We keep losing hotel and bedroom orders because we have nothing for people who read in bed. I'd like a wall sconce lamp, hard-wired beside the bed or sofa, that the reader can aim by hand and that stays where it's put. It should point straight down and tilt up through at least 80 degrees, with less than 10 N at the shade's edge. The shade itself should glow softly, and the whole thing should feel warm and traditional. People must be able to find and work the switch lying down in the dark. Think 2,000 a year, premium end: look and touch come before cost.

It runs on 230 V in dry rooms, to the usual luminaire safety standard (EN 60598), from a three-core house cable. It goes on a European wall box, 68 mm across with screws 60 mm apart, and must hide it with a base no wider than 120 mm. Customers fit an E27 golf-ball bulb, 45 mm across and 78 long, up to 40 W. Keep 20 mm between bulb and shade. The shade can be up to 260 mm across and 170 high. Pointing down, its centre should be at least 190 mm off the wall; at full stretch nothing may stick out past 550 mm. Keep it under 0.8 kg. Someone will hang a bag on it, so 20 N just above the bulb mustn't bend anything, and the switch must survive a 20 N tug or shove.

You have our normal lighting workshop: textiles, plastics, sheet and wire, joinery, machining, tube work, painting and plating, plus outside firms for castings, pressings, mouldings, glass and electrical parts.

The designer's answer:

**What the reader and the bag ask for**

The bag sets the strength. With the bulb's axis 215 mm from the wall, 20 N gives 20 × 0.215 = 4.3 N m at the wall. The reader sets the feel: the joint must hold the head's weight, yet slip under a light push. I take the head as about 0.22 kg with its centre 140 mm from the pivot, so 0.22 × 9.81 × 0.14 = 0.3 N m.

**Reaching out and aiming**

1. *A rigid arm with one friction joint.* A gooseneck would need no joint. But to hold the bag at the smallest allowed reach it must resist 20 × 0.19 = 3.8 N m at its root. Aiming it by the edge of a 260 mm shade, 320 mm from the wall, would then take about 12 N, over the limit. A stiff arm separates the two jobs.

2. *The joint stands above the arm.* The arm runs out level, turns up and ends in a knuckle 165 mm from the wall and 51 above the base's centre. A second tube arches 50 outwards and down to the lampholder. Pointing down, the bulb's axis is 215 from the wall, and the 230 shade clears the wall by 100. A joint at the lampholder would be shorter, but it would sit in the bulb's heat and out of easy reach.

3. *Brass tube, 10 mm with a 1.5 wall.* The weakest section is the M10 × 1 thread at the collar's front, 33.5 from the wall. There 20 × 181.5 = 3,630 N mm acts on a section modulus of 39 mm³, which gives 92 MPa. An 8 × 1 tube with an M8 × 1 thread would see about 310 MPa. Soft-annealed tube would have little to spare at 92, so both tubes are half-hard, which yields at 200 MPa or more. Only the bends are annealed. They have a 25 radius, 2.5 diameters, which suits draw-bending in annealed C260. The heat may also soften the threads at the knuckle. With the shade level the holder is 131 beyond them, so they see about 20 × 131 / 39 = 67 MPa at most.

**A knuckle that holds, slips and lets three wires through**

4. *Two brass half-balls, 20 across, on a phenolic friction washer.* A thumb key presses them together through a wave washer, which takes up wear. At about 300 N, finger-tight, the friction washer gives 300 × 0.3 × 7 mm = 0.63 N m. The bronze washer under the key adds 300 × 0.2 × 5.2 = 0.31. That is about 0.9 N m, three times the head's moment.

5. *The bronze washer is keyed on flats of the pivot post,* so tilting cannot undo the key.

6. *A lug at the post's foot sweeps a recess in the moving half.* The recess's flanks are the stops, with the shade pointing straight down and straight out, 90 degrees apart. Without stops the leads could be wound up.

7. *The wires pass beside the pivot.* A hollow post would need a bore of 4.2 in a 6.92 post, which leaves no room for the key's M4 thread. Curved hollows 4.2 wide overlap throughout the tilt instead. Three 1.5 leads make a bundle of 3.2, in a sleeve 4 across.

**A base that hides the box and carries the arm**

8. *A walnut plate, 105 across and 30 thick,* gives the warmth asked for. A pressed metal cup would be easier to earth, but its tool has only 2,000 a year to pay for it. Wood insulates, so the arm and the bracket are earthed separately, and a third lead earths the shade tube.

9. *A 1.5 steel bracket goes on the wall first.* Two M4 studs, 64 apart, pass through solid wooden bosses to brass ball nuts. If the plate tips on its lower rim, 52.5 below the studs, they share 4,300 / 52.5 = 82 N.

10. *The arm is clamped through the plate's 7 mm front* between a collar and a wide washer. At the plate's face the bag's moment is 20 × 185 = 3,700 N mm. A 15 collar, with a rim 1.5 wide, would press on the wood with 3,700 / 196 = 19 MPa, and walnut dents at about 7. The collar is therefore 20 across. Its rim is 4 wide and presses with 3,700 / 684 = 5.4 MPa, before the nut's squeeze is added. The collar's spigot is 6.9 long, so the nut squeezes the wood by 0.1 and then seats on brass. Later shrinkage does not loosen the nut, though it eases the squeeze on the wood.

**A switch found in the dark**

11. *A pull chain from the base's lower rim.* A rocker on the base is hard to find behind the shade, and a switch on the holder is beside a hot bulb. The ball hangs 307 below the base's centre, its top 78 below the shade when that points down. A tug goes through the switch's case into the wood, not through its nut.

**A shade that glows and stays round**

12. *Pleated fabric on stiffening film.* Spun metal would not glow, and a smooth cone of 0.3 laminate would need a wire to hold its rim round. Pleats stiffen themselves. A straight strip 160 wide makes 42 pleats, close at an 82 top and spread at a 230 rim.

13. *The cover snaps on a ring of 2.2 wire, 68 across its centre line.* Of the 42 inner folds, 39 have an eye 2.4 wide behind a 1.5 mouth, so the lips close behind the wire. The three with a glued lap have a plain notch in the lap. Three spokes join the ring to a fitter, which the shade ring clamps on the holder.

**Making 2,000 a year**

- Plate: routed from planed board and oiled. The pocket's corners beside the bosses are round for the cutter.
- Knuckle halves: turned from free-cutting brass, then milled and drilled. Hollows open to the mating face, where a cutter reaches them and rounds their mouths. The edges that the neck's bore leaves inside are rounded with a burr, which the model doesn't draw.
- Collar, nuts, key and pull ball: turned from brass bar; the key's flats are milled.
- Tubes: bought half-hard, annealed at the bend only, threaded, bent, polished and lacquered, with straight ends for the threads.
- Bracket, fitter, friction washer and keyed washer: laser-cut. The bracket's stud holes are then reamed, and the friction washer's window is rubbed smooth for the leads.
- Frame: mild steel wire, welded to the fitter and powder-coated white.
- Cover: three laser-cut lengths, folded and glued at 3 mm laps. Gathering twists each face, so each takes one soft diagonal bend.
- Bought: lampholder, shade ring, bulb, switch and chain, terminal block, cord grip, leads and standard fasteners.

**Putting it together**

1. Weld and coat the frame, snap on the cover, glue its laps and tie the draw thread.
2. Screw the knuckle halves and collar on the tubes with thread locker, then fit the holder.
3. Feed the sleeved leads through both tubes before closing the knuckle. Leave 12 mm of slack for the tilt.
4. Fit the switch, its nut and the pull ball to the plate, then the arm with its washer, earth tag, nut and cord grip.
5. Clinch the studs in the bracket, add grommet and terminal block, and connect and test.
6. On site, screw on the bracket, connect the house cable, push on the plate and tighten the ball nuts. Fit shade and bulb last.

**Check against the brief**

- Tilt of 80 degrees: met, 90.
- Stays put, under 10 N to aim: 0.94 N m of friction and 0.3 of weight, over 268 mm, make 4.6 N at the rim. To be tested, as friction varies.
- Base up to 120 and over the box: met, 105. The bracket's slots take the box's own screws, 60 apart; the 4.2 screws and plugs are for a wall without a box.
- Shade up to 260 × 170: met, 230 × 147 to the tips.
- Centre at least 190 off the wall: met, 215.
- Within 550 at full stretch: met, 480. The worst place is the rim's outer edge with the shade tilted up by about 58 degrees; level, it reaches 438.
- Bulb 20 from the shade: met, about 40 from the bulb's neck to the cover. Heat at 40 W: to be tested.
- Under 0.8 kg: met on an estimate of 0.56.
- 20 N above the bulb: not met yet at the walnut; the rest is to be tested. The half-hard tube yields at over twice the 92 MPa in its thread. The nut's squeeze on the walnut, at about 650 MPa stiffness across the grain, adds 0.1 / 7 × 650 = 9 MPa to the 5.4 under the collar's rim. Together they pass the 7 at which walnut dents, so the spigot must be longer and the collar wider, and the test must look for dents there too.
- 20 N on the switch: a tug puts 0.3 MPa on the wood under its case, and a shove only swings the chain; the bought switch is to be tested.
- EN 60598: to be tested. The wire passage has only 0.2 mm to spare round the sleeve, and a lead chafed there would touch brass that the reader handles. The hollows' mouths are therefore rounded by 0.4. Before release the leads must be checked for wear after repeated tilting.
- Glow, feel and finding the switch: to be tested with users.
- 2,000 a year at a premium price: not costed. Folding is the concern, at an estimated 38 minutes a length, three lengths a lamp. That makes 3 × 38 × 2,000 / 60 = 3,800 hours a year, so machine pleating must be priced before release.

Weak spots still open:

- Forcing the shade's rim against a stop with 11 to 13 N may bend the frame ring. It needs thicker wire, with eyes to suit, or more spokes.
- The cord grip has only 4 mm of thread. Its hold against a pull on the leads must be worked out, and the grip and the tube's end lengthened if it falls short.
- A 20 N sideways push at the holder with the shade level bends the arm's thread with 20 × 262 / 39 = 134 MPa, so the tube's temper matters. It also presses the collar's rim on the walnut with 20 × 266 / 684 = 7.8 MPa, which may dent it. The wider collar must be sized for this push too.

design.py (build123d, millimetres) builds the pieces and their assembly, and ends with product, the parts list, where each made piece names the folder of its shop programs. Its other words: bodies: what moves as one, the first standing still; joins: how the copies of a body hold; joints: a tree, each at 0 in the pose drawn; holds_by: the pair that keeps a setting, or hand, or load; stops: copies that meet at the end of a range; cables: drawn only; order: each copy with the way it comes from, and how far; show: about six seconds of the product at work; stands: false if it is held, hung or bolted down; mounted: what a wall, door or bench holds; in_place: wound, tied or threaded where it sits; yearly: how many are made in a year; spec: the ratings, loads, sizes and flows of such a product; aside: pushed off its place meanwhile.

FILE: design.py
"""Wall lamp: walnut plate, brass arm with a friction knuckle, pleated shade, pull switch."""
from math import asin, atan, degrees, hypot, radians, sin, sqrt, tan

from build123d import *


# Wall plate: z out of the wall, y up
PLATE_D, PLATE_T, PLATE_EDGE = 105, 30, 1
POCKET_D, POCKET_DEPTH, SWITCH_SEAT = 90, 23, 43.5
REBATE_D, ARM_HOLE, STUD_HOLE, NECK_HOLE = 97, 12, 5, 8.2
BOSS_W, POCKET_CORNER = 14, 6.5  # wood left round the studs, so that the nuts clamp solid
SPOT_D, SPOT_DEPTH = 12, 0.5  # seat of the switch nut
STUD_PITCH, CHAIN_OUT = 64, 15
STUDS = [(-STUD_PITCH / 2, 0), (STUD_PITCH / 2, 0)]

# Bracket, with slots for the 60 screw spacing of a European wall box
BRACKET_D, BRACKET_T, CABLE_HOLE, CABLE_AT = 96, 1.5, 16, (15, 14)
BOX_PITCH, SLOT_L, SLOT_W = 60, 12, 4.5
WALL_SCREWS = [(0, -BOX_PITCH / 2), (0, BOX_PITCH / 2)]
BLOCK_AT, BLOCK_SIZE, POLE_PITCH = (-18, 21), (23, 16, 12), 8
BLOCK_STUDS, EARTH_STUD = [(BLOCK_AT[0] + side * POLE_PITCH / 2, BLOCK_AT[1]) for side in (-1, 1)], (20, -19)
M3, M4, M4_PITCH, M4_DRILL = 3, 4, 0.7, 3.3

# Arm: tube with M10 x 1 lamp threads
TUBE_D, BEND_R = 10, 25
TUBE_WALL, TUBE_PITCH, ENGAGED = 1.5, 1, 6  # six turns are stronger than the tube under them
REACH, RISE = 165, 51  # knuckle from the plate's centre on the wall
TILT, ARCH, DROP = 18, 50, 131  # lampholder from the knuckle
COLLAR_D, COLLAR_T, COLLAR_EDGE = 20, 3.5, 1.5  # a narrower rim would dent the walnut
SPIGOT_D, SPIGOT_L = ARM_HOLE + 0.05, PLATE_T - POCKET_DEPTH - 0.1  # the nut squeezes the wood, then seats the washer on it
WASHER_T, TAG_T, LOCK_T, ARM_NUT_T, GRIP_THREAD = 2.5, 0.5, 0.8, 5, 4.5
ARM_NUT_Z = POCKET_DEPTH - WASHER_T - TAG_T - LOCK_T - ARM_NUT_T
TUBE_START = ARM_NUT_Z - GRIP_THREAD
ROOT_THREAD, END_THREAD = PLATE_T + COLLAR_T - TUBE_START, ENGAGED + 0.5

# Knuckle: z along the pivot, x along the half's neck
BALL_D, NECK_D, NECK_L, BREAK = 20, 14, 19, 0.4
WALL_TUBE, SHADE_TUBE = (REACH - TUBE_START, RISE - NECK_L + ENGAGED), (ARCH - NECK_L + ENGAGED, DROP + ENGAGED)  # run and rise
SHIM_T, SWING_R = 0.5, BALL_D / 2 + 0.2
NECK_TAP, THROAT_D, THROAT_DEPTH = 7.5, TUBE_D - TUBE_PITCH, 12  # the tap drill runs on into the hollow
WAY_R, WAY_W, WAY_DEPTH, WAY_CORNER, WAY_ARC = 6.4, 4.2, 4.5, 1.5, (10, 110)  # hollow for the sleeved leads
PIVOT_HOLE, POST_D, POST_TOP, POST_FLATS, FLATS_FROM, POST_TAP, POST_BORE = 7, 6.92, 8.4, 5.6, 7, 8.5, 10
LUG_R, LUG_TOP, LUG_CORNER, LUG_ANGLE, RECESS_R, RECESS_DEPTH = 7.6, 3, 1.6, 255, 7.8, 3.25  # the stop
OPENING = (90, 180)  # angle between the necks at the two stops
KEY_SEAT, KEYED_D, KEYED_T, WAVE_T, CUT_PLAY = 7.3, 13.5, 1.5, 0.5, 0.25
KEY_D, KEY_T, KEY_AT, KEY_TURN = 14, 3, 8, 100
KEY_HUB, KEY_SHANK, RELIEF_D, RELIEF_L = 9, 8, 3, 1.5
HUB_L = KEY_AT - sqrt(KEY_D**2 - KEY_HUB**2) / 2

# Ball nuts, switch nut and pull
NUT_BALL, NUT_AT, FOOT_D, FOOT_T, WAIST_R = 10, 6, 9.5, 1, 1
WAIST_AT = Vector(sqrt((NUT_BALL / 2 + WAIST_R) ** 2 - (NUT_AT - FOOT_T - WAIST_R) ** 2), FOOT_T + WAIST_R)
WAIST_END = WAIST_AT + (Vector(0, NUT_AT) - WAIST_AT).normalized() * WAIST_R
NUT_TAP, NUT_BORE = 7, 8.5
CAP_D, CAP_L, CAP_EDGE, GROOVE_AT, GROOVE_W, GROOVE_DEPTH = 11, 9, 1, 3, 1, 0.4
SWITCH_THREAD, SWITCH_PITCH, SWITCH_NECK, CAP_TAP, CAP_BORE = 8, 0.75, 13, 6, 7.5  # a pull goes through the case, not the nut
SWITCH_D, SWITCH_T, SWITCH_AT, SWITCH_POLES, STROKE = 24, 14, 14, 12, 18
BEAD_D, BEAD_PITCH, LINK_D, CHAIN_HOLE = 3.2, 4.8, 0.8, 3.5
PULL_D, PULL_TOP, PULL_DROP = 18, 7, 307
PULL_BORE, PULL_STEP, CRIMP_D, CRIMP_L, BEADS = 5, 2, 4.6, 4, 58

# Lampholder (E27 to IEC 60238, 40 x 2.5 shade-ring thread to IEC 60399) and bulb: z up the tube from the holder's top
HOLDER_L, SHOULDER_AT, SHOULDER_D, BARREL_D, BARREL_PITCH = 56, 27, 44, 40, 2.5
E27, E27_PITCH, SOCKET_AT, TERMINAL_AT = 26.5, 3.629, 33, 20
LOCK_SCREW = Location(Plane((0, TUBE_D / 2 + 3, -ENGAGED / 2), z_dir=(0, 1, 0)))
BULB_D, BULB_L = 45, 78

# Shade frame
RING_WIRE, WIRE_D, SPOKES, SPOKE_BEND, SPOKE_START, SPOKE_OVER = 2.2, 2.5, 3, 4, 23, 1
FITTER_D, FITTER_BORE, FITTER_T = 58, 41, 1

# Cover: straight strip, pleated at one width and gathered at the top. On a face, x runs down the folds and y from crest to valley
SHADE_D, SHADE_TOP_D, SHADE_DROP, PLEATS, STRIP_W, FACE_W = 230, 82, 126, 42, 160, 12
RING_AT, MARK_AT, THREAD_AT = 8, 38, 44  # down the folds from the top
MARK_L, MARK_DEPTH, THREAD_HOLE, THREAD_IN = 1.5, 0.2, 1, 1.4
NOTCH_W, NOTCH_DEPTH, EYE_IN, MOUTH_W = RING_WIRE + 0.2, 2.7, 1, 1.5  # a keyhole, whose lips close behind the ring
CLOTH_T, FOLD_R, GLUE, THREAD_D = 0.3, 0.3, 0.03, 0.4
TWIST_R, TWIST_TOP, TWIST_RIM = 1.5, 9.7, 0.5  # gathering twists each face, which takes this in one soft bend from corner to corner, clear of the keyhole
PANELS, LAP_W = 3, 3
PANEL_PLEATS = PLEATS // PANELS
MID_R = FOLD_R + CLOTH_T / 2
CONE = degrees(asin((SHADE_D - SHADE_TOP_D) / 2 / STRIP_W))
CREST = Pos(SHADE_TOP_D / 2, 0, DROP - SHADE_DROP) * Rot(0, 90 - CONE, 0) * Pos(0, 0, -FOLD_R - CLOTH_T)
BIAS_ANGLE = degrees(atan((TWIST_TOP - TWIST_RIM) / STRIP_W))
BIAS = Pos(0, TWIST_TOP, TWIST_R + CLOTH_T / 2) * Rot(0, 0, -BIAS_ANGLE)
MIDWAY = Plane.XZ.rotated((0, 0, 180 / PLEATS))


def gathered(lean=85, twist=35):
    """A face leans and twists until both ends of its valley lie midway between two crests. Gives the angles, and where its halves lie."""
    for _ in range(100):
        outer = CREST * Rot(-lean, 0, 0) * Pos(0, 0, MID_R)
        inner = outer * BIAS * Rot(twist, 0, 0) * BIAS.inverse()
        top, rim = (MIDWAY.to_local_coords((inner * Pos(x, FACE_W, MID_R)).position).Z for x in (0, STRIP_W))
        lean, twist = lean - degrees(top / FACE_W), twist + degrees((rim - top) / FACE_W)
    return lean, twist, outer, inner


def in_section(place):
    return Vector(hypot(place.position.X, place.position.Y), 0, place.position.Z)


LEAN, TWIST, OUTER, INNER = gathered()
VALLEY = INNER * Pos(0, FACE_W, MID_R)
CREST_FOLD, VALLEY_FOLD = 2 * LEAN, 2 * Plane(INNER).z_dir.get_angle(MIDWAY.z_dir) - 180
LAP_SHIFT = (CLOTH_T + GLUE) / sin(radians(VALLEY_FOLD))

# The ring lies on the floors of its keyholes, and the draw thread on the inner rims of its holes
OUTWARD = Plane(CREST).z_dir
RING = in_section(INNER * Pos(RING_AT, FACE_W - NOTCH_DEPTH, -CLOTH_T / 2)) - OUTWARD * RING_WIRE / 2
THREAD = in_section(INNER * Pos(THREAD_AT, FACE_W - THREAD_IN + THREAD_HOLE / 2, CLOTH_T / 2)) + OUTWARD * THREAD_D / 2
SPOKE_RUN = RING.X - (RING_WIRE + WIRE_D) / 2 - SPOKE_START
SPOKE_RISE = RING.Z + SPOKE_OVER + SHOULDER_AT - WIRE_D / 2

LEAD_D, SLEEVE_D = 1.5, 4  # 0.5 mm2 FEP wire; silicone-glass sleeve of 3.5 bore
OUT, IN = (0, 0, 1), (0, 0, -1)
UP = (Align.CENTER, Align.CENTER, Align.MIN)
DOWN = (Align.CENTER, Align.CENTER, Align.MAX)


def drilled(plane, d, depth, point=118):
    """Cuts a blind hole with its drill point, against the plane's normal."""
    with Locations(plane):
        Cylinder(d / 2, depth, align=DOWN, mode=Mode.SUBTRACT)
        with Locations(Pos(0, 0, -depth) * Rot(180, 0, 0)):
            Cone(d / 2, 0, d / 2 / tan(radians(point / 2)), align=UP, mode=Mode.SUBTRACT)


def arc_slot(radius, width, arc):
    with BuildSketch() as slot:
        with BuildLine():
            middle = CenterArc((0, 0), radius, arc[0], arc[1] - arc[0])
        SlotArc(middle, width)
    return slot.sketch


def elbow(d, run, rise, radius, wall=None):
    """Round stock that runs along z and turns a right angle to y."""
    with BuildPart() as part:
        with BuildLine():
            FilletPolyline((0, 0, 0), (0, 0, run), (0, rise, run), radius=radius)
        with BuildSketch():
            Circle(d / 2)
            if wall:
                Circle(d / 2 - wall, mode=Mode.SUBTRACT)
        sweep()
    return part.part


def pocket(inset=0):
    with BuildSketch() as outline:
        Circle(POCKET_D / 2 - inset)
        with PolarLocations(POCKET_D / 2, 2):
            SlotCenterToCenter(POCKET_D - STUD_PITCH, BOSS_W + 2 * inset, mode=Mode.SUBTRACT)
        if inset < POCKET_CORNER:
            fillet([v for v in vertices() if abs(v.X) > STUD_PITCH / 2 + 1 and abs(v.Y) > 1], POCKET_CORNER - inset)
        split(bisect_by=Plane.XZ.offset(SWITCH_SEAT - inset), keep=Keep.BOTTOM)
    return outline.sketch


def make_wall_plate():
    with BuildPart() as plate:
        Cylinder(PLATE_D / 2, PLATE_T, align=UP)
        fillet(plate.edges().sort_by(Axis.Z)[-1], PLATE_EDGE)
        extrude(pocket(), POCKET_DEPTH, OUT, mode=Mode.SUBTRACT)
        Cylinder(REBATE_D / 2, BRACKET_T, align=UP, mode=Mode.SUBTRACT)
        Hole(ARM_HOLE / 2)
        with Locations(*STUDS):
            Hole(STUD_HOLE / 2)
        with Locations(Plane((0, -PLATE_D / 2, CHAIN_OUT), z_dir=(0, -1, 0))):
            CounterBoreHole(NECK_HOLE / 2, SPOT_D / 2, SPOT_DEPTH, depth=PLATE_D / 4)
    return plate.part


def make_bracket():
    with BuildPart() as bracket:
        with BuildSketch():
            Circle(BRACKET_D / 2)
            with Locations(CABLE_AT):
                Circle(CABLE_HOLE / 2, mode=Mode.SUBTRACT)
            with Locations(*WALL_SCREWS):
                SlotOverall(SLOT_L, SLOT_W, mode=Mode.SUBTRACT)
            with Locations(*STUDS, EARTH_STUD):
                Circle(M4 / 2, mode=Mode.SUBTRACT)
            with Locations(*BLOCK_STUDS):
                Circle(M3 / 2, mode=Mode.SUBTRACT)
        extrude(amount=BRACKET_T)
    return bracket.part


def make_wall_tube():
    return elbow(TUBE_D, *WALL_TUBE, BEND_R, TUBE_WALL)


def make_shade_tube():
    return elbow(TUBE_D, *SHADE_TUBE, BEND_R, TUBE_WALL)


def make_collar():
    """Its knurled spigot bites in the wood and keeps the arm from turning."""
    with BuildPart() as collar:
        Cylinder(COLLAR_D / 2, COLLAR_T, align=UP)
        fillet(collar.edges().sort_by(Axis.Z)[-1], COLLAR_EDGE)
        Cylinder(SPIGOT_D / 2, SPIGOT_L, align=DOWN)
        chamfer(collar.edges().sort_by(Axis.Z)[0], BREAK)
        Hole(TUBE_D / 2)
    return collar.part


def way():
    """The hollow's round corners leave wall under the ball's surface."""
    with BuildPart() as hollow:
        with BuildSketch(Plane.XY.offset(-SHIM_T / 2)):
            add(arc_slot(WAY_R, WAY_W, WAY_ARC))
        extrude(amount=-WAY_DEPTH)
        fillet(hollow.edges().group_by(Axis.Z)[0], WAY_CORNER)
    return hollow.part


def knuckle_half():
    """What both halves share: half a ball on a whole neck, hollowed for the leads."""
    with BuildPart() as half:
        with BuildSketch():
            Circle(BALL_D / 2)
            Rectangle(NECK_L, NECK_D, align=(Align.MIN, Align.CENTER))
            chamfer(vertices().group_by(Axis.X)[-1], BREAK)
            split(bisect_by=Plane.XZ)
        revolve(axis=Axis.X)
        with Locations((0, 0, -SHIM_T / 2)):
            Cylinder(SWING_R, BALL_D, align=UP, mode=Mode.SUBTRACT)
        add(way(), mode=Mode.SUBTRACT)
        lip = [e for e in half.edges() if abs((e @ 0.5).Z + SHIM_T / 2) < 0.001 and hypot((e @ 0.5).X, (e @ 0.5).Y) < SWING_R - 1]
        fillet(lip, BREAK)  # a sharp lip would chafe the leads
        mouth = Plane.YZ.offset(NECK_L)
        drilled(mouth, THROAT_D, THROAT_DEPTH, 140)
        with Locations(mouth):
            Hole(TUBE_D / 2, NECK_TAP)
    return half.part


def lug(play=0):
    with BuildSketch() as outline:
        Circle(LUG_R + play / 2)
        Rectangle(BALL_D, POST_D + play, align=(Align.MIN, Align.CENTER), mode=Mode.INTERSECT)
        fillet([v for v in vertices() if v.X > 1 and abs(v.Y) > 1], LUG_CORNER)
        Circle((POST_D + play) / 2)
    return outline.sketch.rotate(Axis.Z, LUG_ANGLE)


def recess():
    """The quarter turn that the lug sweeps; its two flanks are the stops."""
    flank = PIVOT_HOLE / 2
    with BuildSketch() as outline:
        Circle(RECESS_R)
        with Locations((-flank, -flank)):
            Rectangle(BALL_D, BALL_D, align=Align.MIN, mode=Mode.INTERSECT)
        fillet([v for v in vertices() if min(v.X, v.Y) < -1 < max(v.X, v.Y)], LUG_CORNER)
        fillet(vertices().sort_by_distance((-flank, -flank, 0))[0], flank)
    return outline.sketch.rotate(Axis.Z, OPENING[0] - LUG_ANGLE)


def make_fixed_half():
    """Its post is the pivot, with flats for the keyed washer; the lug at the post's foot stops the tilt."""
    with BuildPart() as half:
        add(knuckle_half())
        with BuildSketch(Plane.XY.offset(-SHIM_T / 2)):
            add(lug())
        extrude(amount=LUG_TOP + SHIM_T / 2)
        Cylinder(POST_D / 2, POST_TOP, align=UP)
        with Locations((0, 0, FLATS_FROM)):
            with GridLocations(0, POST_FLATS + POST_D, 1, 2):
                Box(POST_D, POST_D, POST_D, align=UP, mode=Mode.SUBTRACT)
        top = Plane.XY.offset(POST_TOP)
        drilled(top, M4_DRILL, POST_BORE, 140)
        with Locations(top):
            Hole(M4 / 2, POST_TAP)
    return half.part


def make_moving_half():
    with BuildPart() as half:
        add(knuckle_half())
        split(bisect_by=Plane.XY.offset(-KEY_SEAT))
        with BuildSketch(Plane.XY.offset(-SHIM_T / 2)):
            add(recess())
        extrude(amount=-RECESS_DEPTH, mode=Mode.SUBTRACT)
        Hole(PIVOT_HOLE / 2)
    return half.part


def make_friction_washer():
    """The lug keeps its window over the fixed half's hollow."""
    with BuildPart() as washer:
        with BuildSketch():
            Circle(BALL_D / 2)
            add([lug(CUT_PLAY), arc_slot(WAY_R, WAY_W, WAY_ARC)], mode=Mode.SUBTRACT)
        extrude(amount=SHIM_T)
    return washer.part


def make_keyed_washer():
    """It stands still on the post's flats, so that tilting the shade can't turn the key."""
    with BuildSketch() as hole:
        Circle((POST_D + CUT_PLAY) / 2)
        Rectangle(KEYED_D, POST_FLATS + CUT_PLAY, mode=Mode.INTERSECT)
    with BuildPart() as washer:
        Cylinder(KEYED_D / 2, KEYED_T, align=UP)
        extrude(hole.sketch, KEYED_T, mode=Mode.SUBTRACT)
    return washer.part


def make_thumb_key():
    """Finger-tight, about 300 N, it gives 1 N m of friction against the head's 0.3 N m."""
    with BuildPart() as key:
        with BuildSketch(Plane.XZ):
            with Locations((0, KEY_AT)):
                Circle(KEY_D / 2)
            Rectangle(KEY_HUB, KEY_AT, align=(Align.CENTER, Align.MIN))
            Rectangle(M4, KEY_SHANK, align=(Align.CENTER, Align.MAX))
            chamfer(vertices().group_by(Axis.Y)[0], BREAK)
            with Locations((RELIEF_D / 2, 0)):
                Rectangle(M4, RELIEF_L, align=(Align.MIN, Align.MAX), mode=Mode.SUBTRACT)
            split(bisect_by=Plane.YZ)
        revolve(axis=Axis.Z)
        with Locations((0, 0, HUB_L)):
            with GridLocations(0, KEY_D + KEY_T, 1, 2):
                Box(2 * KEY_D, KEY_D, KEY_D, align=UP, mode=Mode.SUBTRACT)
    return key.part


def make_ball_nut():
    with BuildPart() as nut:
        with BuildSketch(Plane.XZ):
            with Locations((0, NUT_AT)):
                Circle(NUT_BALL / 2)
            Rectangle(FOOT_D, FOOT_T, align=(Align.CENTER, Align.MIN))
            Rectangle(2 * WAIST_AT.X, WAIST_END.Y, align=(Align.CENTER, Align.MIN))
            with Locations(WAIST_AT):
                Circle(WAIST_R, mode=Mode.SUBTRACT)
            split(bisect_by=Plane.YZ)
        revolve(axis=Axis.Z)
        drilled(-Plane.XY, M4_DRILL, NUT_BORE)
        Cylinder(M4 / 2, NUT_TAP, align=UP, mode=Mode.SUBTRACT)
    return nut.part


def make_switch_nut():
    with BuildPart() as nut:
        with BuildSketch(Plane.XZ):
            Rectangle(CAP_D / 2, CAP_L, align=(Align.MIN, Align.MAX))
            fillet(vertices().group_by(Axis.Y)[0].sort_by(Axis.X)[-1], CAP_EDGE)
            with Locations((CAP_D / 2, -GROOVE_AT)):
                Rectangle(GROOVE_DEPTH, GROOVE_W, align=Align.MAX, mode=Mode.SUBTRACT)
        revolve(axis=Axis.Z)
        CounterBoreHole(CHAIN_HOLE / 2, (SWITCH_THREAD - SWITCH_PITCH) / 2, CAP_BORE)
        Hole(SWITCH_THREAD / 2, CAP_TAP)
    return nut.part


def make_pull_ball():
    """The step in its bore sits on a sleeve crimped to the last bead."""
    with BuildPart() as ball:
        Sphere(PULL_D / 2)
        split(bisect_by=Plane.XY.offset(PULL_TOP), keep=Keep.BOTTOM)
        Hole(CHAIN_HOLE / 2)
        with Locations((0, 0, PULL_STEP)):
            Cylinder(PULL_BORE / 2, PULL_D, align=DOWN, mode=Mode.SUBTRACT)
    return ball.part


def half_face(keep, place, width=FACE_W):
    """A face on one side of its twist: pierced at the crest; notched for the ring and holed for the draw thread at the valley."""
    with BuildSketch() as flat:
        with Locations((0, FACE_W)):
            Rectangle(STRIP_W, width, align=(Align.MIN, Align.MAX))
        with Locations((MARK_AT, 0)):
            Rectangle(MARK_L, 2 * MARK_DEPTH, mode=Mode.SUBTRACT)
        with Locations((RING_AT, FACE_W)):
            Rectangle(MOUTH_W, 2 * EYE_IN, mode=Mode.SUBTRACT)
        with Locations((RING_AT, FACE_W - NOTCH_DEPTH)):
            SlotOverall(NOTCH_DEPTH - EYE_IN + NOTCH_W / 2, NOTCH_W, rotation=90, align=(Align.MIN, Align.CENTER), mode=Mode.SUBTRACT)
        with Locations((THREAD_AT, FACE_W - THREAD_IN)):
            Circle(THREAD_HOLE / 2, mode=Mode.SUBTRACT)
        split(bisect_by=Plane(BIAS * Rot(90, 0, 0)), keep=keep)
    with BuildPart() as half:
        extrude(place * flat.sketch, CLOTH_T / 2, both=True)
    return half.part


def cloth_edge(half, line):
    return half.faces().filter_by(lambda f: abs(Plane(line).to_local_coords(f.center()).Y) < 0.001)


def fold(half, line, angle):
    """Carries the cloth's edge on round that line."""
    with BuildPart() as bend:
        revolve(cloth_edge(half, line), Axis(line.position, Plane(line).x_dir), angle)
    return bend.part


def make_cover_panel():
    """A length of the pleated strip, from a valley to the lap that is glued on the next length."""
    outer, inner = half_face(Keep.TOP, OUTER), half_face(Keep.BOTTOM, INNER)
    valley, back = fold(inner, VALLEY, VALLEY_FOLD), -Plane(INNER).y_dir
    with BuildPart() as pleat:
        add([outer, fold(outer, OUTER * BIAS, TWIST), inner])
        mirror(about=Plane.XZ)
        add(fold(outer, OUTER * Pos(0, 0, -MID_R), CREST_FOLD))
    with BuildPart() as last:  # its valley comes a cloth's thickness early, so that the lap lies on the next face
        add(pleat.part)
        extrude(cloth_edge(inner, VALLEY), LAP_SHIFT, back, mode=Mode.SUBTRACT)
        with Locations(back * LAP_SHIFT):
            add([valley, half_face(Keep.BOTTOM, INNER, LAP_W).mirror(MIDWAY)])
        with Locations(INNER * Pos(RING_AT, FACE_W, -CLOTH_T)):  # the lap lies nearer the ring, so it has no lips
            Box(NOTCH_W, 2 * EYE_IN, 2 * LAP_W, align=UP, mode=Mode.SUBTRACT)
    *turns, end = PolarLocations(0, PLEATS).local_locations[:PANEL_PLEATS]
    with BuildPart() as panel:
        add([*(turn * part for turn in turns for part in (pleat.part, valley)), end * last.part])
    return panel.part


def make_frame_ring():
    with BuildPart() as ring:
        Torus(RING.X, RING_WIRE / 2)
    return ring.part

def make_spoke():
    """It stands between two valleys, clear of the keyholes' lips."""
    return elbow(WIRE_D, SPOKE_RUN, SPOKE_RISE, SPOKE_BEND)


def make_fitter():
    return washer(FITTER_D, FITTER_BORE, FITTER_T)


# Bought parts, to their catalogue sizes
def washer(outside, bore, t):
    with BuildPart() as part:
        Cylinder(outside / 2, t, align=UP)
        Hole(bore / 2)
    return part.part


def hex_nut(flats, thread, t):
    with BuildPart() as part:
        with BuildSketch():
            RegularPolygon(flats / 2, 6, major_radius=False)
            Circle(thread / 2, mode=Mode.SUBTRACT)
        extrude(amount=t)
    return part.part


def pin(d, length):
    with BuildPart() as part:
        Cylinder(d / 2, length, align=UP)
    return part.part


def turned(*corners):
    with BuildPart() as part:
        with BuildSketch(Plane.XZ):
            Polygon(*corners, align=None)
        revolve(axis=Axis.Z)
    return part.part


def earth_tag(outside, bore, length):
    with BuildPart() as tag:
        with BuildSketch():
            Circle(outside / 2)
            Rectangle(length, 4, align=(Align.MIN, Align.CENTER))
            Circle(bore / 2, mode=Mode.SUBTRACT)
        extrude(amount=TAG_T)
    return tag.part

def make_grommet():
    r = CABLE_HOLE / 2
    return turned((r - 2, -1.5), (r - 0.2, -1.5), (r + 0.8, 0), (r, 0), (r, BRACKET_T), (r + 1.5, BRACKET_T), (r + 1.5, BRACKET_T + 1), (r - 2, BRACKET_T + 1))


def make_terminal_block():
    with BuildPart() as block:
        Box(*BLOCK_SIZE, align=UP)
        with GridLocations(POLE_PITCH, 0, 2, 1):
            Hole(M3 / 2 + 0.1)
        with Locations((0, 0, BLOCK_SIZE[2] / 2)):
            with GridLocations(POLE_PITCH, BLOCK_SIZE[1], 3, 2):
                Cylinder(1.75, 6, rotation=(90, 0, 0), mode=Mode.SUBTRACT)
    return block.part


def make_switch():
    """Drum, ratchet, contacts and the spring that draws the chain back are inside its case"""
    with BuildPart() as switch:
        with Locations((0, 0, SWITCH_AT)):
            Cylinder(SWITCH_D / 2, SWITCH_T, rotation=(90, 0, 0))
            Box(SWITCH_POLES + 6, SWITCH_T, SWITCH_D / 2, align=UP)
        Cylinder(6, SWITCH_AT, align=UP)
        Cylinder(SWITCH_THREAD / 2, SWITCH_NECK, align=DOWN)
        with Locations((0, 0, SWITCH_AT)):
            Cylinder(CHAIN_HOLE / 2, SWITCH_AT + SWITCH_NECK, align=DOWN, mode=Mode.SUBTRACT)
    return switch.part


def make_chain():
    with BuildPart() as chain:
        with BuildSketch(Plane.XZ):
            with Locations(*[(0, k * BEAD_PITCH) for k in range(BEADS)]):
                Circle(BEAD_D / 2)
            Rectangle(LINK_D, (BEADS - 1) * BEAD_PITCH, align=(Align.CENTER, Align.MIN))
            split(bisect_by=Plane.YZ)
        revolve(axis=Axis.Z)
    return chain.part


def make_lampholder():
    with BuildPart() as holder:
        add(turned((TUBE_D / 2, 0), (8, 0), (8, -6), (14, -9), (18, -14), (19.5, -20), (19.5, 2 - SHOULDER_AT), (SHOULDER_D / 2, 2 - SHOULDER_AT),
                   (SHOULDER_D / 2, -SHOULDER_AT), (BARREL_D / 2, -SHOULDER_AT), (BARREL_D / 2, -HOLDER_L), (17, -HOLDER_L), (17, 3 - HOLDER_L),
                   (E27 / 2, 3 - HOLDER_L), (E27 / 2, -SOCKET_AT), (0, -SOCKET_AT), (0, -TERMINAL_AT), (12, -TERMINAL_AT), (12, -13), (TUBE_D / 2, -8)))
        with Locations(LOCK_SCREW):
            Hole(M3 / 2, 4)
    return holder.part


def make_holder_earth():
    """The cap's earth terminal, on which the tube's end bottoms."""
    with BuildPart() as terminal:
        Cylinder(TUBE_D / 2, 2, align=DOWN)
        Hole(TUBE_D / 2 - TUBE_WALL)
        with Locations((TUBE_D / 2 - 1, 0)):
            Box(1, 3, 8, align=DOWN)
    return terminal.part


def make_bulb():
    with BuildPart() as bulb:
        with BuildSketch(Plane.XZ):
            with Locations((0, BULB_D / 2 - BULB_L)):
                Circle(BULB_D / 2)
            Polygon((0, -45), (19, -45), (E27 / 2, -26), (E27 / 2, -5), (5, 0), (0, 0), align=None)
            split(bisect_by=Plane.YZ)
        revolve(axis=Axis.Z)
    return bulb.part


# Places
HEIGHT = PULL_DROP + sqrt(PULL_D**2 - PULL_BORE**2) / 2
WALL = Location(Plane((0, 0, HEIGHT), x_dir=(0, -1, 0), z_dir=(-1, 0, 0)))
KNUCKLE = Vector(-REACH, 0, HEIGHT + RISE)
FIXED = Location(Plane(KNUCKLE, x_dir=(0, 0, -1), z_dir=(0, 1, 0)))
MOVING = FIXED * Rot(0, 0, 90 + TILT) * Rot(180, 0, 0)
HEAD = MOVING * Pos(ARCH, DROP) * Rot(90, 0, 0)
PLUMB = WALL * Pos(0, 0, CHAIN_OUT) * Rot(-90, 0, 0)
LAST_BEAD = PULL_STEP - CRIMP_L / 2 - PULL_DROP


# Leads. Those up the arm have 12 of slack for the tilt, and those to the block 120 for hanging the lamp; both are drawn short
def via(place, point, direction, body="wall"):
    at = (place * Pos(point)).position
    return [body, at, (place * Pos(Vector(point) + direction)).position - at]


def pole(k, end=-1):
    return via(WALL, (BLOCK_AT[0] + k * POLE_PITCH, BLOCK_AT[1] + end * (BLOCK_SIZE[1] / 2 - 3), BRACKET_T + BLOCK_SIZE[2] / 2), (0, end, 0))


def switch_pole(side, way):
    return via(PLUMB, (side * SWITCH_POLES / 2, 0, SWITCH_AT + SWITCH_D / 2 - SWITCH_SEAT), (0, 0, way))


def round_the_bend(place, run, off, body):
    return [via(place, Vector(off.X, off.Y - BEND_R).rotate(Axis.X, -a) + (0, BEND_R, run - BEND_R), Vector(0, 0, 1).rotate(Axis.X, -a), body) for a in (0, 45, 90)]


def up_the_arm(off):
    """From the cord grip through both tubes and the knuckle into the holder, so far off the middle."""
    cross, throat = Vector(WAY_R - off.Y, 0, -off.X).rotate(Axis.Z, (90 + TILT) / 2), (THROAT_D + SHIM_T) / 4
    return [via(WALL, off + (0, 0, TUBE_START - 4), OUT), *round_the_bend(WALL, REACH, off, "wall"),
            via(FIXED, (SWING_R, -off.Y, -off.X - throat), (-1, 0, 0)), via(FIXED, cross, (-cross.Y, cross.X, WAY_R)),
            via(MOVING, (SWING_R, -off.Y, off.X - throat), (1, 0, 0), "head"), *round_the_bend(MOVING * Rot(0, 90, 0), ARCH, -off, "head"),
            via(HEAD, (off.Y, off.X, -ENGAGED), IN, "head")]


def core(k, terminal):
    return *up_the_arm(Vector(0.6 * LEAD_D, 0).rotate(Axis.Z, 120 * k)), via(HEAD, terminal, IN, "head")


def lead(colour, *through):
    return {"d": LEAD_D, "finish": f"{colour} plastic", "through": list(through)}


def thread(male, d, pitch, start, end):
    return {"male": male, "d": d, "pitch": pitch, "from": start, "to": end}


def tube_threads(run, rise, first):
    return thread(True, TUBE_D, TUBE_PITCH, (0, 0, 0), (0, 0, first)), thread(True, TUBE_D, TUBE_PITCH, (0, rise, run), (0, rise - END_THREAD, run))


def made(folder, material, finish, *threads, **more):
    return {"folder": folder, "material": material, "finish": finish, **({"threads": list(threads)} if threads else {}), **more}


def bought(name, material, finish, *threads, **more):
    return {"bought": name, "material": material, "finish": finish, **({"threads": list(threads)} if threads else {}), **more}


def put(copies, place, direction, travel):
    return {"put": copies.split(", "), "from": via(place, (0, 0, 0), direction)[2], "travel": travel}


if __name__ == "__main__":
    ball_nut, stud, spoke, panel = make_ball_nut(), pin(M4, PLATE_T + 5), make_spoke(), make_cover_panel()
    wall_screw = turned((0, -32), (2.1, -28), (2.1, 0), (4, 0), (4, 2), (2.6, 3.5), (0, 3.5))
    wall_plug, block_stud, block_nut = washer(6, 4.2, 30), pin(M3, 18), hex_nut(5.5, M3, 4)
    assembly = Compound(children=[
        WALL * make_bracket(),  # Bracket-1
        WALL * Pos(*CABLE_AT) * make_grommet(),  # Grommet-1
        *[WALL * Pos(*at, BRACKET_T) * wall_screw for at in WALL_SCREWS],  # Wall screw
        *[WALL * Pos(*at, -30) * wall_plug for at in WALL_SCREWS],  # Wall plug
        *[WALL * Pos(*at) * stud for at in STUDS],  # Stud
        WALL * Pos(*EARTH_STUD) * pin(M4, 10),  # Earth stud-1
        WALL * Pos(*EARTH_STUD, BRACKET_T) * Rot(0, 0, 90) * earth_tag(8, 4.3, 11),  # Bracket earth tag-1
        WALL * Pos(*EARTH_STUD, BRACKET_T + TAG_T) * washer(8, 4.3, 0.5),  # Earth lock washer-1
        WALL * Pos(*EARTH_STUD, BRACKET_T + TAG_T + 0.5) * hex_nut(7, M4, 3.2),  # Earth nut-1
        *[WALL * Pos(*at) * block_stud for at in BLOCK_STUDS],  # Block stud
        WALL * Pos(*BLOCK_AT, BRACKET_T) * make_terminal_block(),  # Terminal block-1
        *[WALL * Pos(*at, BRACKET_T + BLOCK_SIZE[2]) * block_nut for at in BLOCK_STUDS],  # Block nut
        WALL * make_wall_plate(),  # Wall plate-1
        *[WALL * Pos(*at, PLATE_T) * ball_nut for at in STUDS],  # Ball nut
        WALL * Pos(0, 0, TUBE_START) * make_wall_tube(),  # Wall tube-1
        WALL * Pos(0, 0, PLATE_T) * make_collar(),  # Collar-1
        WALL * Pos(0, 0, POCKET_DEPTH - WASHER_T) * washer(30, 10.5, WASHER_T),  # Arm washer-1
        WALL * Pos(0, 0, ARM_NUT_Z + ARM_NUT_T + LOCK_T) * Rot(0, 0, 90) * earth_tag(18, 10.5, 18),  # Arm earth tag-1
        WALL * Pos(0, 0, ARM_NUT_Z + ARM_NUT_T) * washer(18, 10.5, LOCK_T),  # Arm lock washer-1
        WALL * Pos(0, 0, ARM_NUT_Z) * hex_nut(16, TUBE_D, ARM_NUT_T),  # Arm nut-1
        WALL * Pos(0, 0, TUBE_START) * turned((1.8, 0), (1.8, -4), (5, -4), (6.5, -1), (6.5, 4), (TUBE_D / 2, 4), (TUBE_D / 2, 0)),  # Cord grip-1
        FIXED * make_fixed_half(),  # Fixed half-1
        FIXED * Pos(0, 0, -SHIM_T / 2) * make_friction_washer(),  # Friction washer-1
        FIXED * Pos(0, 0, KEY_SEAT) * make_keyed_washer(),  # Keyed washer-1
        FIXED * Pos(0, 0, KEY_SEAT + KEYED_T) * washer(9, 4.3, WAVE_T),  # Wave washer-1
        FIXED * Pos(0, 0, KEY_SEAT + KEYED_T + WAVE_T) * Rot(0, 0, KEY_TURN) * make_thumb_key(),  # Thumb key-1
        MOVING * make_moving_half(),  # Moving half-1
        MOVING * Pos(NECK_L - ENGAGED, 0) * Rot(0, 90, 0) * make_shade_tube(),  # Shade tube-1
        HEAD * make_lampholder(),  # Lampholder-1
        HEAD * LOCK_SCREW * turned((0, 0), (0, -3), (1.1, -3), (M3 / 2, -2.6), (M3 / 2, 0)),  # Holder lock screw-1
        HEAD * Pos(0, 0, -ENGAGED) * make_holder_earth(),  # Holder earth terminal-1
        HEAD * Pos(0, 0, -SHOULDER_AT - FITTER_T) * make_fitter(),  # Fitter-1
        *[HEAD * Rot(0, 0, 180 / PLEATS + k * 360 / SPOKES) * Pos(SPOKE_START, 0, WIRE_D / 2 - SHOULDER_AT) * Rot(90, 90, 0) * spoke for k in range(SPOKES)],  # Spoke
        HEAD * Pos(0, 0, RING.Z) * make_frame_ring(),  # Frame ring-1
        *[HEAD * Rot(0, 0, 180 / PLEATS + k * 360 / PANELS) * panel for k in range(PANELS)],  # Cover panel
        HEAD * Pos(0, 0, THREAD.Z) * Torus(THREAD.X, THREAD_D / 2),  # Draw thread-1
        HEAD * Pos(0, 0, -SHOULDER_AT - FITTER_T) * turned((BARREL_D / 2, 0), (BARREL_D / 2, -8), (23, -8), (23, -2), (27, -2), (27, 0)),  # Shade ring-1
        HEAD * Pos(0, 0, -SOCKET_AT) * make_bulb(),  # Bulb-1
        PLUMB * Pos(0, 0, -SWITCH_SEAT) * make_switch(),  # Pull switch-1
        PLUMB * Pos(0, 0, SPOT_DEPTH - PLATE_D / 2) * make_switch_nut(),  # Switch nut-1
        PLUMB * Pos(0, 0, LAST_BEAD) * make_chain(),  # Bead chain-1
        PLUMB * Pos(0, 0, -PULL_DROP) * make_pull_ball(),  # Pull ball-1
        PLUMB * Pos(0, 0, LAST_BEAD - CRIMP_L / 2) * washer(CRIMP_D, BEAD_D, CRIMP_L),  # Chain stop-1
    ])

BRASS, SWITCH = "brass C360", "pull-chain switch 250 V 3 A with brass bead chain"
HOLDER = "E27 lampholder 250 V 4 A, metal M10x1 entry with earth terminal"
NECK_THREAD = thread(False, TUBE_D, TUBE_PITCH, (NECK_L, 0, 0), (NECK_L - NECK_TAP, 0, 0))
CLINCHED = ["Stud-1", "Stud-2", "Earth stud-1", "Block stud-1", "Block stud-2"]
ARM_TAG = (0, 16, ARM_NUT_Z + ARM_NUT_T + LOCK_T)
COVER = [f"Cover panel-{k + 1}" for k in range(PANELS)]
product = {
    "name": "Pleated wall lamp with swivel arm and pull chain",
    "yearly": 2000,
    "pieces": {
        "Wall plate": made("wall_plate", "walnut", "walnut"),
        "Bracket": made("bracket", "galvanised steel DX51D", "zinc steel"),
        "Wall tube": made("wall_tube", "brass C260", "brass", *tube_threads(*WALL_TUBE, ROOT_THREAD)),  # both tubes half-hard, annealed at the bend only
        "Shade tube": made("shade_tube", "brass C260", "brass", *tube_threads(*SHADE_TUBE, END_THREAD)),
        "Collar": made("collar", BRASS, "brass", thread(False, TUBE_D, TUBE_PITCH, (0, 0, -SPIGOT_L), (0, 0, COLLAR_T))),
        "Fixed half": made("fixed_half", BRASS, "brass", NECK_THREAD, thread(False, M4, M4_PITCH, (0, 0, POST_TOP), (0, 0, POST_TOP - POST_TAP))),
        "Moving half": made("moving_half", BRASS, "brass", NECK_THREAD),
        "Friction washer": made("friction_washer", "phenolic laminate", "#8a5a22 plastic"),
        "Keyed washer": made("keyed_washer", "phosphor bronze", "bronze"),
        "Thumb key": made("thumb_key", BRASS, "brass", thread(True, M4, M4_PITCH, (0, 0, -KEY_SHANK), (0, 0, -RELIEF_L))),
        "Ball nut": made("ball_nut", BRASS, "brass", thread(False, M4, M4_PITCH, (0, 0, 0), (0, 0, NUT_TAP))),
        "Switch nut": made("switch_nut", BRASS, "brass", thread(False, SWITCH_THREAD, SWITCH_PITCH, (0, 0, 0), (0, 0, -CAP_TAP))),
        "Pull ball": made("pull_ball", BRASS, "brass"),
        "Fitter": made("fitter", "steel DC01", "white paint"),
        "Spoke": made("spoke", "mild steel S235", "white paint"),
        "Frame ring": made("frame_ring", "mild steel S235", "white paint"),
        "Cover panel": made("cover_panel", "fabric", "#f5e8c4 fabric", flexible=True),  # fabric laminated on stiffening film
        "Draw thread": bought("polyester thread 0.6", "fabric", "#f5e8c4 fabric"),
        "Lampholder": bought(HOLDER, "PBT-GF30 V0", "white plastic", thread(False, TUBE_D, TUBE_PITCH, (0, 0, 0), (0, 0, -ENGAGED)),
                             thread(True, BARREL_D, BARREL_PITCH, (0, 0, -SHOULDER_AT), (0, 0, -HOLDER_L)),
                             thread(False, E27, E27_PITCH, (0, 0, -SOCKET_AT), (0, 0, 3 - HOLDER_L)),
                             thread(False, M3, 0.5, LOCK_SCREW.position, (LOCK_SCREW * Pos(0, 0, -3)).position), grams=40),
        "Holder earth terminal": bought(HOLDER, "brass C260", "brass"),
        "Shade ring": bought("E27 shade ring 40x2.5", "PBT-GF30", "white plastic", thread(False, BARREL_D, BARREL_PITCH, (0, 0, 0), (0, 0, -8))),
        "Bulb": bought("E27 G45 LED bulb 230 V 5 W", "PC", "white plastic", thread(True, E27, E27_PITCH, (0, 0, -5), (0, 0, -20)), grams=25),
        "Pull switch": bought(SWITCH, "PA6 V0", "black plastic", thread(True, SWITCH_THREAD, SWITCH_PITCH, (0, 0, 0), (0, 0, -SWITCH_NECK)), grams=10),
        "Bead chain": bought(SWITCH, "brass C260", "brass", grams=5),
        "Chain stop": bought("bead chain end sleeve 3.2", "brass C260", "brass"),
        "Terminal block": bought("3-way terminal block 450 V 2.5 mm2", "PA6 V0", "white plastic", grams=8),
        "Cord grip": bought("cord grip M10x1 female", "PA6", "white plastic", thread(False, TUBE_D, TUBE_PITCH, (0, 0, 0), (0, 0, 4))),
        "Arm earth tag": bought("earth tag M10", "brass C260", "brass"),
        "Bracket earth tag": bought("earth tag M4", "brass C260", "brass"),
        "Arm lock washer": bought("toothed lock washer DIN 6797 M10", "spring steel", "zinc steel"),
        "Earth lock washer": bought("toothed lock washer DIN 6797 M4", "spring steel", "zinc steel"),
        "Grommet": bought("open grommet for hole 16", "rubber", "black rubber"),
        "Wall plug": bought("wall plug 6x30", "PA6", "grey plastic"),  # its bore is drawn as the screw has spread it
        "Arm washer": bought("large washer ISO 7093 M10", "mild steel S235", "zinc steel"),
        "Wall screw": {"bought": "TAPPING 4.2x32"},
        "Stud": {"bought": "STUD M4x35"},
        "Earth stud": {"bought": "STUD M4x10"},
        "Block stud": {"bought": "STUD M3x18"},
        "Earth nut": {"bought": "ISO4032 M4"},
        "Block nut": {"bought": "ISO10511 M3"},
        "Arm nut": {"bought": "ISO4035 M10x1"},
        "Wave washer": {"bought": "DIN137 M4"},  # drawn pressed flat; it takes up wear
        "Holder lock screw": {"bought": "ISO4026 M3x3"},
    },
    "bodies": {
        "wall": ["Bracket-1"],
        "head": ["Moving half-1", "Shade tube-1", "Lampholder-1", "Holder earth terminal-1", "Holder lock screw-1", "Fitter-1",
                 "Spoke-1", "Spoke-2", "Spoke-3", "Frame ring-1", *COVER, "Draw thread-1", "Shade ring-1", "Bulb-1"],
        "pull": ["Bead chain-1", "Pull ball-1", "Chain stop-1"],
    },
    "joins": [
        *[[stud, "Bracket-1", "press"] for stud in CLINCHED],  # self-clinching: the sheet flows into a groove under the flush head
        ["Grommet-1", "Bracket-1", "snap"],
        ["Collar-1", "Wall plate-1", "press"],
        ["Collar-1", "Wall tube-1", "glue"],  # these three are screwed, with high-strength thread locker
        ["Fixed half-1", "Wall tube-1", "glue"],
        ["Moving half-1", "Shade tube-1", "glue"],
        *[[f"Spoke-{k + 1}", ring, "weld"] for k in range(SPOKES) for ring in ("Fitter-1", "Frame ring-1")],  # resistance welds
        *[[COVER[k - 1], COVER[k], "glue"] for k in range(PANELS)],
        *[[panel, "Frame ring-1", "snap"] for panel in COVER],
        *[["Draw thread-1", panel, "tie"] for panel in COVER],
        ["Chain stop-1", "Bead chain-1", "crimp"],
        ["Pull ball-1", "Chain stop-1", "rests"],
    ],
    "joints": [
        {"name": "tilt", "type": "hinge", "on": "wall", "moves": "head", "at": KNUCKLE, "axis": [0, 1, 0],
         "range": [a - 90 - TILT for a in OPENING], "holds_by": ["Friction washer-1", "Moving half-1"]},
        {"name": "pull", "type": "slide", "on": "wall", "moves": "pull", "at": [-CHAIN_OUT, 0, HEIGHT - SWITCH_SEAT], "axis": [0, 0, -1],
         "range": [0, STROKE], "holds_by": ["Pull switch-1", "Bead chain-1"]},
    ],
    "stops": [{"joint": "tilt", "at": a - 90 - TILT, "between": ["Moving half-1", "Fixed half-1"]} for a in OPENING],
    "cables": [  # the house cable, on its own breaker, takes the block's free upper entries; earth leads are green and yellow
        lead("brown", pole(-1), via(WALL, (-16, -6, 12), (1, -1, 0.3)), switch_pole(-1, -1)),
        lead("brown", switch_pole(1, 1), via(WALL, (6, -8, 6), (-0.4, 1, -1)), *core(0, (0, 7, -TERMINAL_AT))),
        lead("blue", pole(0), via(WALL, (-9, 2, 3.5), (1, -0.4, 0)), *core(2, (0, -7, -TERMINAL_AT))),
        lead("green", pole(1), via(WALL, (3, 8.5, 7), (1, -0.3, 0)), via(WALL, (EARTH_STUD[0], EARTH_STUD[1] + 9, BRACKET_T + TAG_T), (0, -0.5, -1))),
        lead("green", pole(1), via(WALL, (-4, 11, 11), (0.5, 0.5, 1)), via(WALL, ARM_TAG, OUT)),
        lead("green", via(WALL, ARM_TAG, IN), via(WALL, (-1, 6, 3.5), (0, -1, -0.3)), *core(1, (TUBE_D / 2 - 1, 0, -ENGAGED - 7))),
        {"d": SLEEVE_D, "finish": "white rubber", "through": up_the_arm(Vector())},
    ],

    "order": [
        {"group": "frame", "steps": [
            {"put": ["Fitter-1"]}, put("Spoke-1, Spoke-2, Spoke-3", HEAD, OUT, 10), put("Frame ring-1", HEAD, OUT, 10)]},
        {"group": "shade", "steps": [
            {"put": ["@frame"]}, *[put(panel, HEAD, OUT, 150) for panel in reversed(COVER)], {"put": ["Draw thread-1"], "in_place": "threaded"}]},
        {"group": "head", "steps": [
            {"put": ["Shade tube-1"]}, put("Moving half-1", MOVING, (-1, 0, 0), 10), put("Lampholder-1, Holder earth terminal-1", HEAD, IN, 10),
            put("Holder lock screw-1", HEAD * LOCK_SCREW, OUT, 10)]},
        {"group": "arm", "steps": [  # the sleeved leads go through both tubes before the knuckle is closed
            {"put": ["Fixed half-1"]}, put("Wall tube-1", FIXED, (1, 0, 0), 10), put("Collar-1", WALL, IN, 30),
            *[put(copy, FIXED, OUT, 40) for copy in ("Friction washer-1", "@head", "Keyed washer-1", "Wave washer-1", "Thumb key-1")]]},
        {"group": "lamp", "steps": [
            {"put": ["Wall plate-1"]},
            {"put": ["Pull switch-1"], "path": [[0, 0, SWITCH_NECK + 1], [PLATE_T, 0, 0]]},
            {"put": ["Bead chain-1"], "in_place": "threaded"},  # it comes fast in the switch and is fed through the rim ahead of it
            put("Switch nut-1", PLUMB, IN, PULL_DROP), put("Pull ball-1", PLUMB, IN, 20),
            {**put("Chain stop-1", PLUMB, IN, 20), "aside": {"Pull ball-1": [0, 0, 20]}},
            put("@arm", WALL, OUT, 30),
            *[put(f"{name}-1", WALL, IN, 30) for name in ("Arm washer", "Arm earth tag", "Arm lock washer", "Arm nut", "Cord grip")]]},
        {"group": "bracket", "steps": [
            {"put": ["Bracket-1"]}, put(", ".join(CLINCHED), WALL, IN, 40),
            *[put(f"{name}-1", WALL, OUT, 40) for name in ("Grommet", "Bracket earth tag", "Earth lock washer", "Earth nut", "Terminal block")],
            put("Block nut-1, Block nut-2", WALL, OUT, 10)]},
        {"put": ["Wall plug-1", "Wall plug-2"]}, put("@bracket", WALL, OUT, 10), put("Wall screw-1, Wall screw-2", WALL, OUT, 40),
        put("@lamp", WALL, OUT, 40), put("Ball nut-1, Ball nut-2", WALL, OUT, 10),
        put("@shade", HEAD, IN, 70), put("Shade ring-1", HEAD, IN, 140), put("Bulb-1", HEAD, IN, 130),
    ],

    "show": [
        {"move": {"pull": STROKE}, "seconds": 0.5}, {"light": True, "seconds": 0.2}, {"move": {"pull": 0}, "seconds": 0.4},
        {"move": {"tilt": 55}, "seconds": 1.5}, {"move": {"tilt": -TILT}, "seconds": 1.8}, {"move": {"tilt": 0}, "seconds": 0.7},
        {"move": {"pull": STROKE}, "seconds": 0.5}, {"light": False, "seconds": 0.2}, {"move": {"pull": 0}, "seconds": 0.4},
    ],
    "stands": False,
    "mounted": ["Bracket-1", "Wall plug-1", "Wall plug-2", "Wall screw-1", "Wall screw-2"],
    "spec": {"volts": 230, "watts": 40, "ip": 20, "mates": [["Bracket-1", f"holes {BOX_PITCH}"]],  # rated for a 40 W bulb
             "loads": [{"on": "Wall tube-1", "newtons": 28, "way": [0, 0, -1], "at": KNUCKLE - (0, 0, NECK_L)},
                       {"on": "Shade tube-1", "newtons": 20, "way": [0, 1, 0], "at": HEAD.position}, {"joint": "tilt", "newton_metres": 5},
                       {"on": "Pull ball-1", "newtons": 25, "way": [0, 0, -1]}]},
}
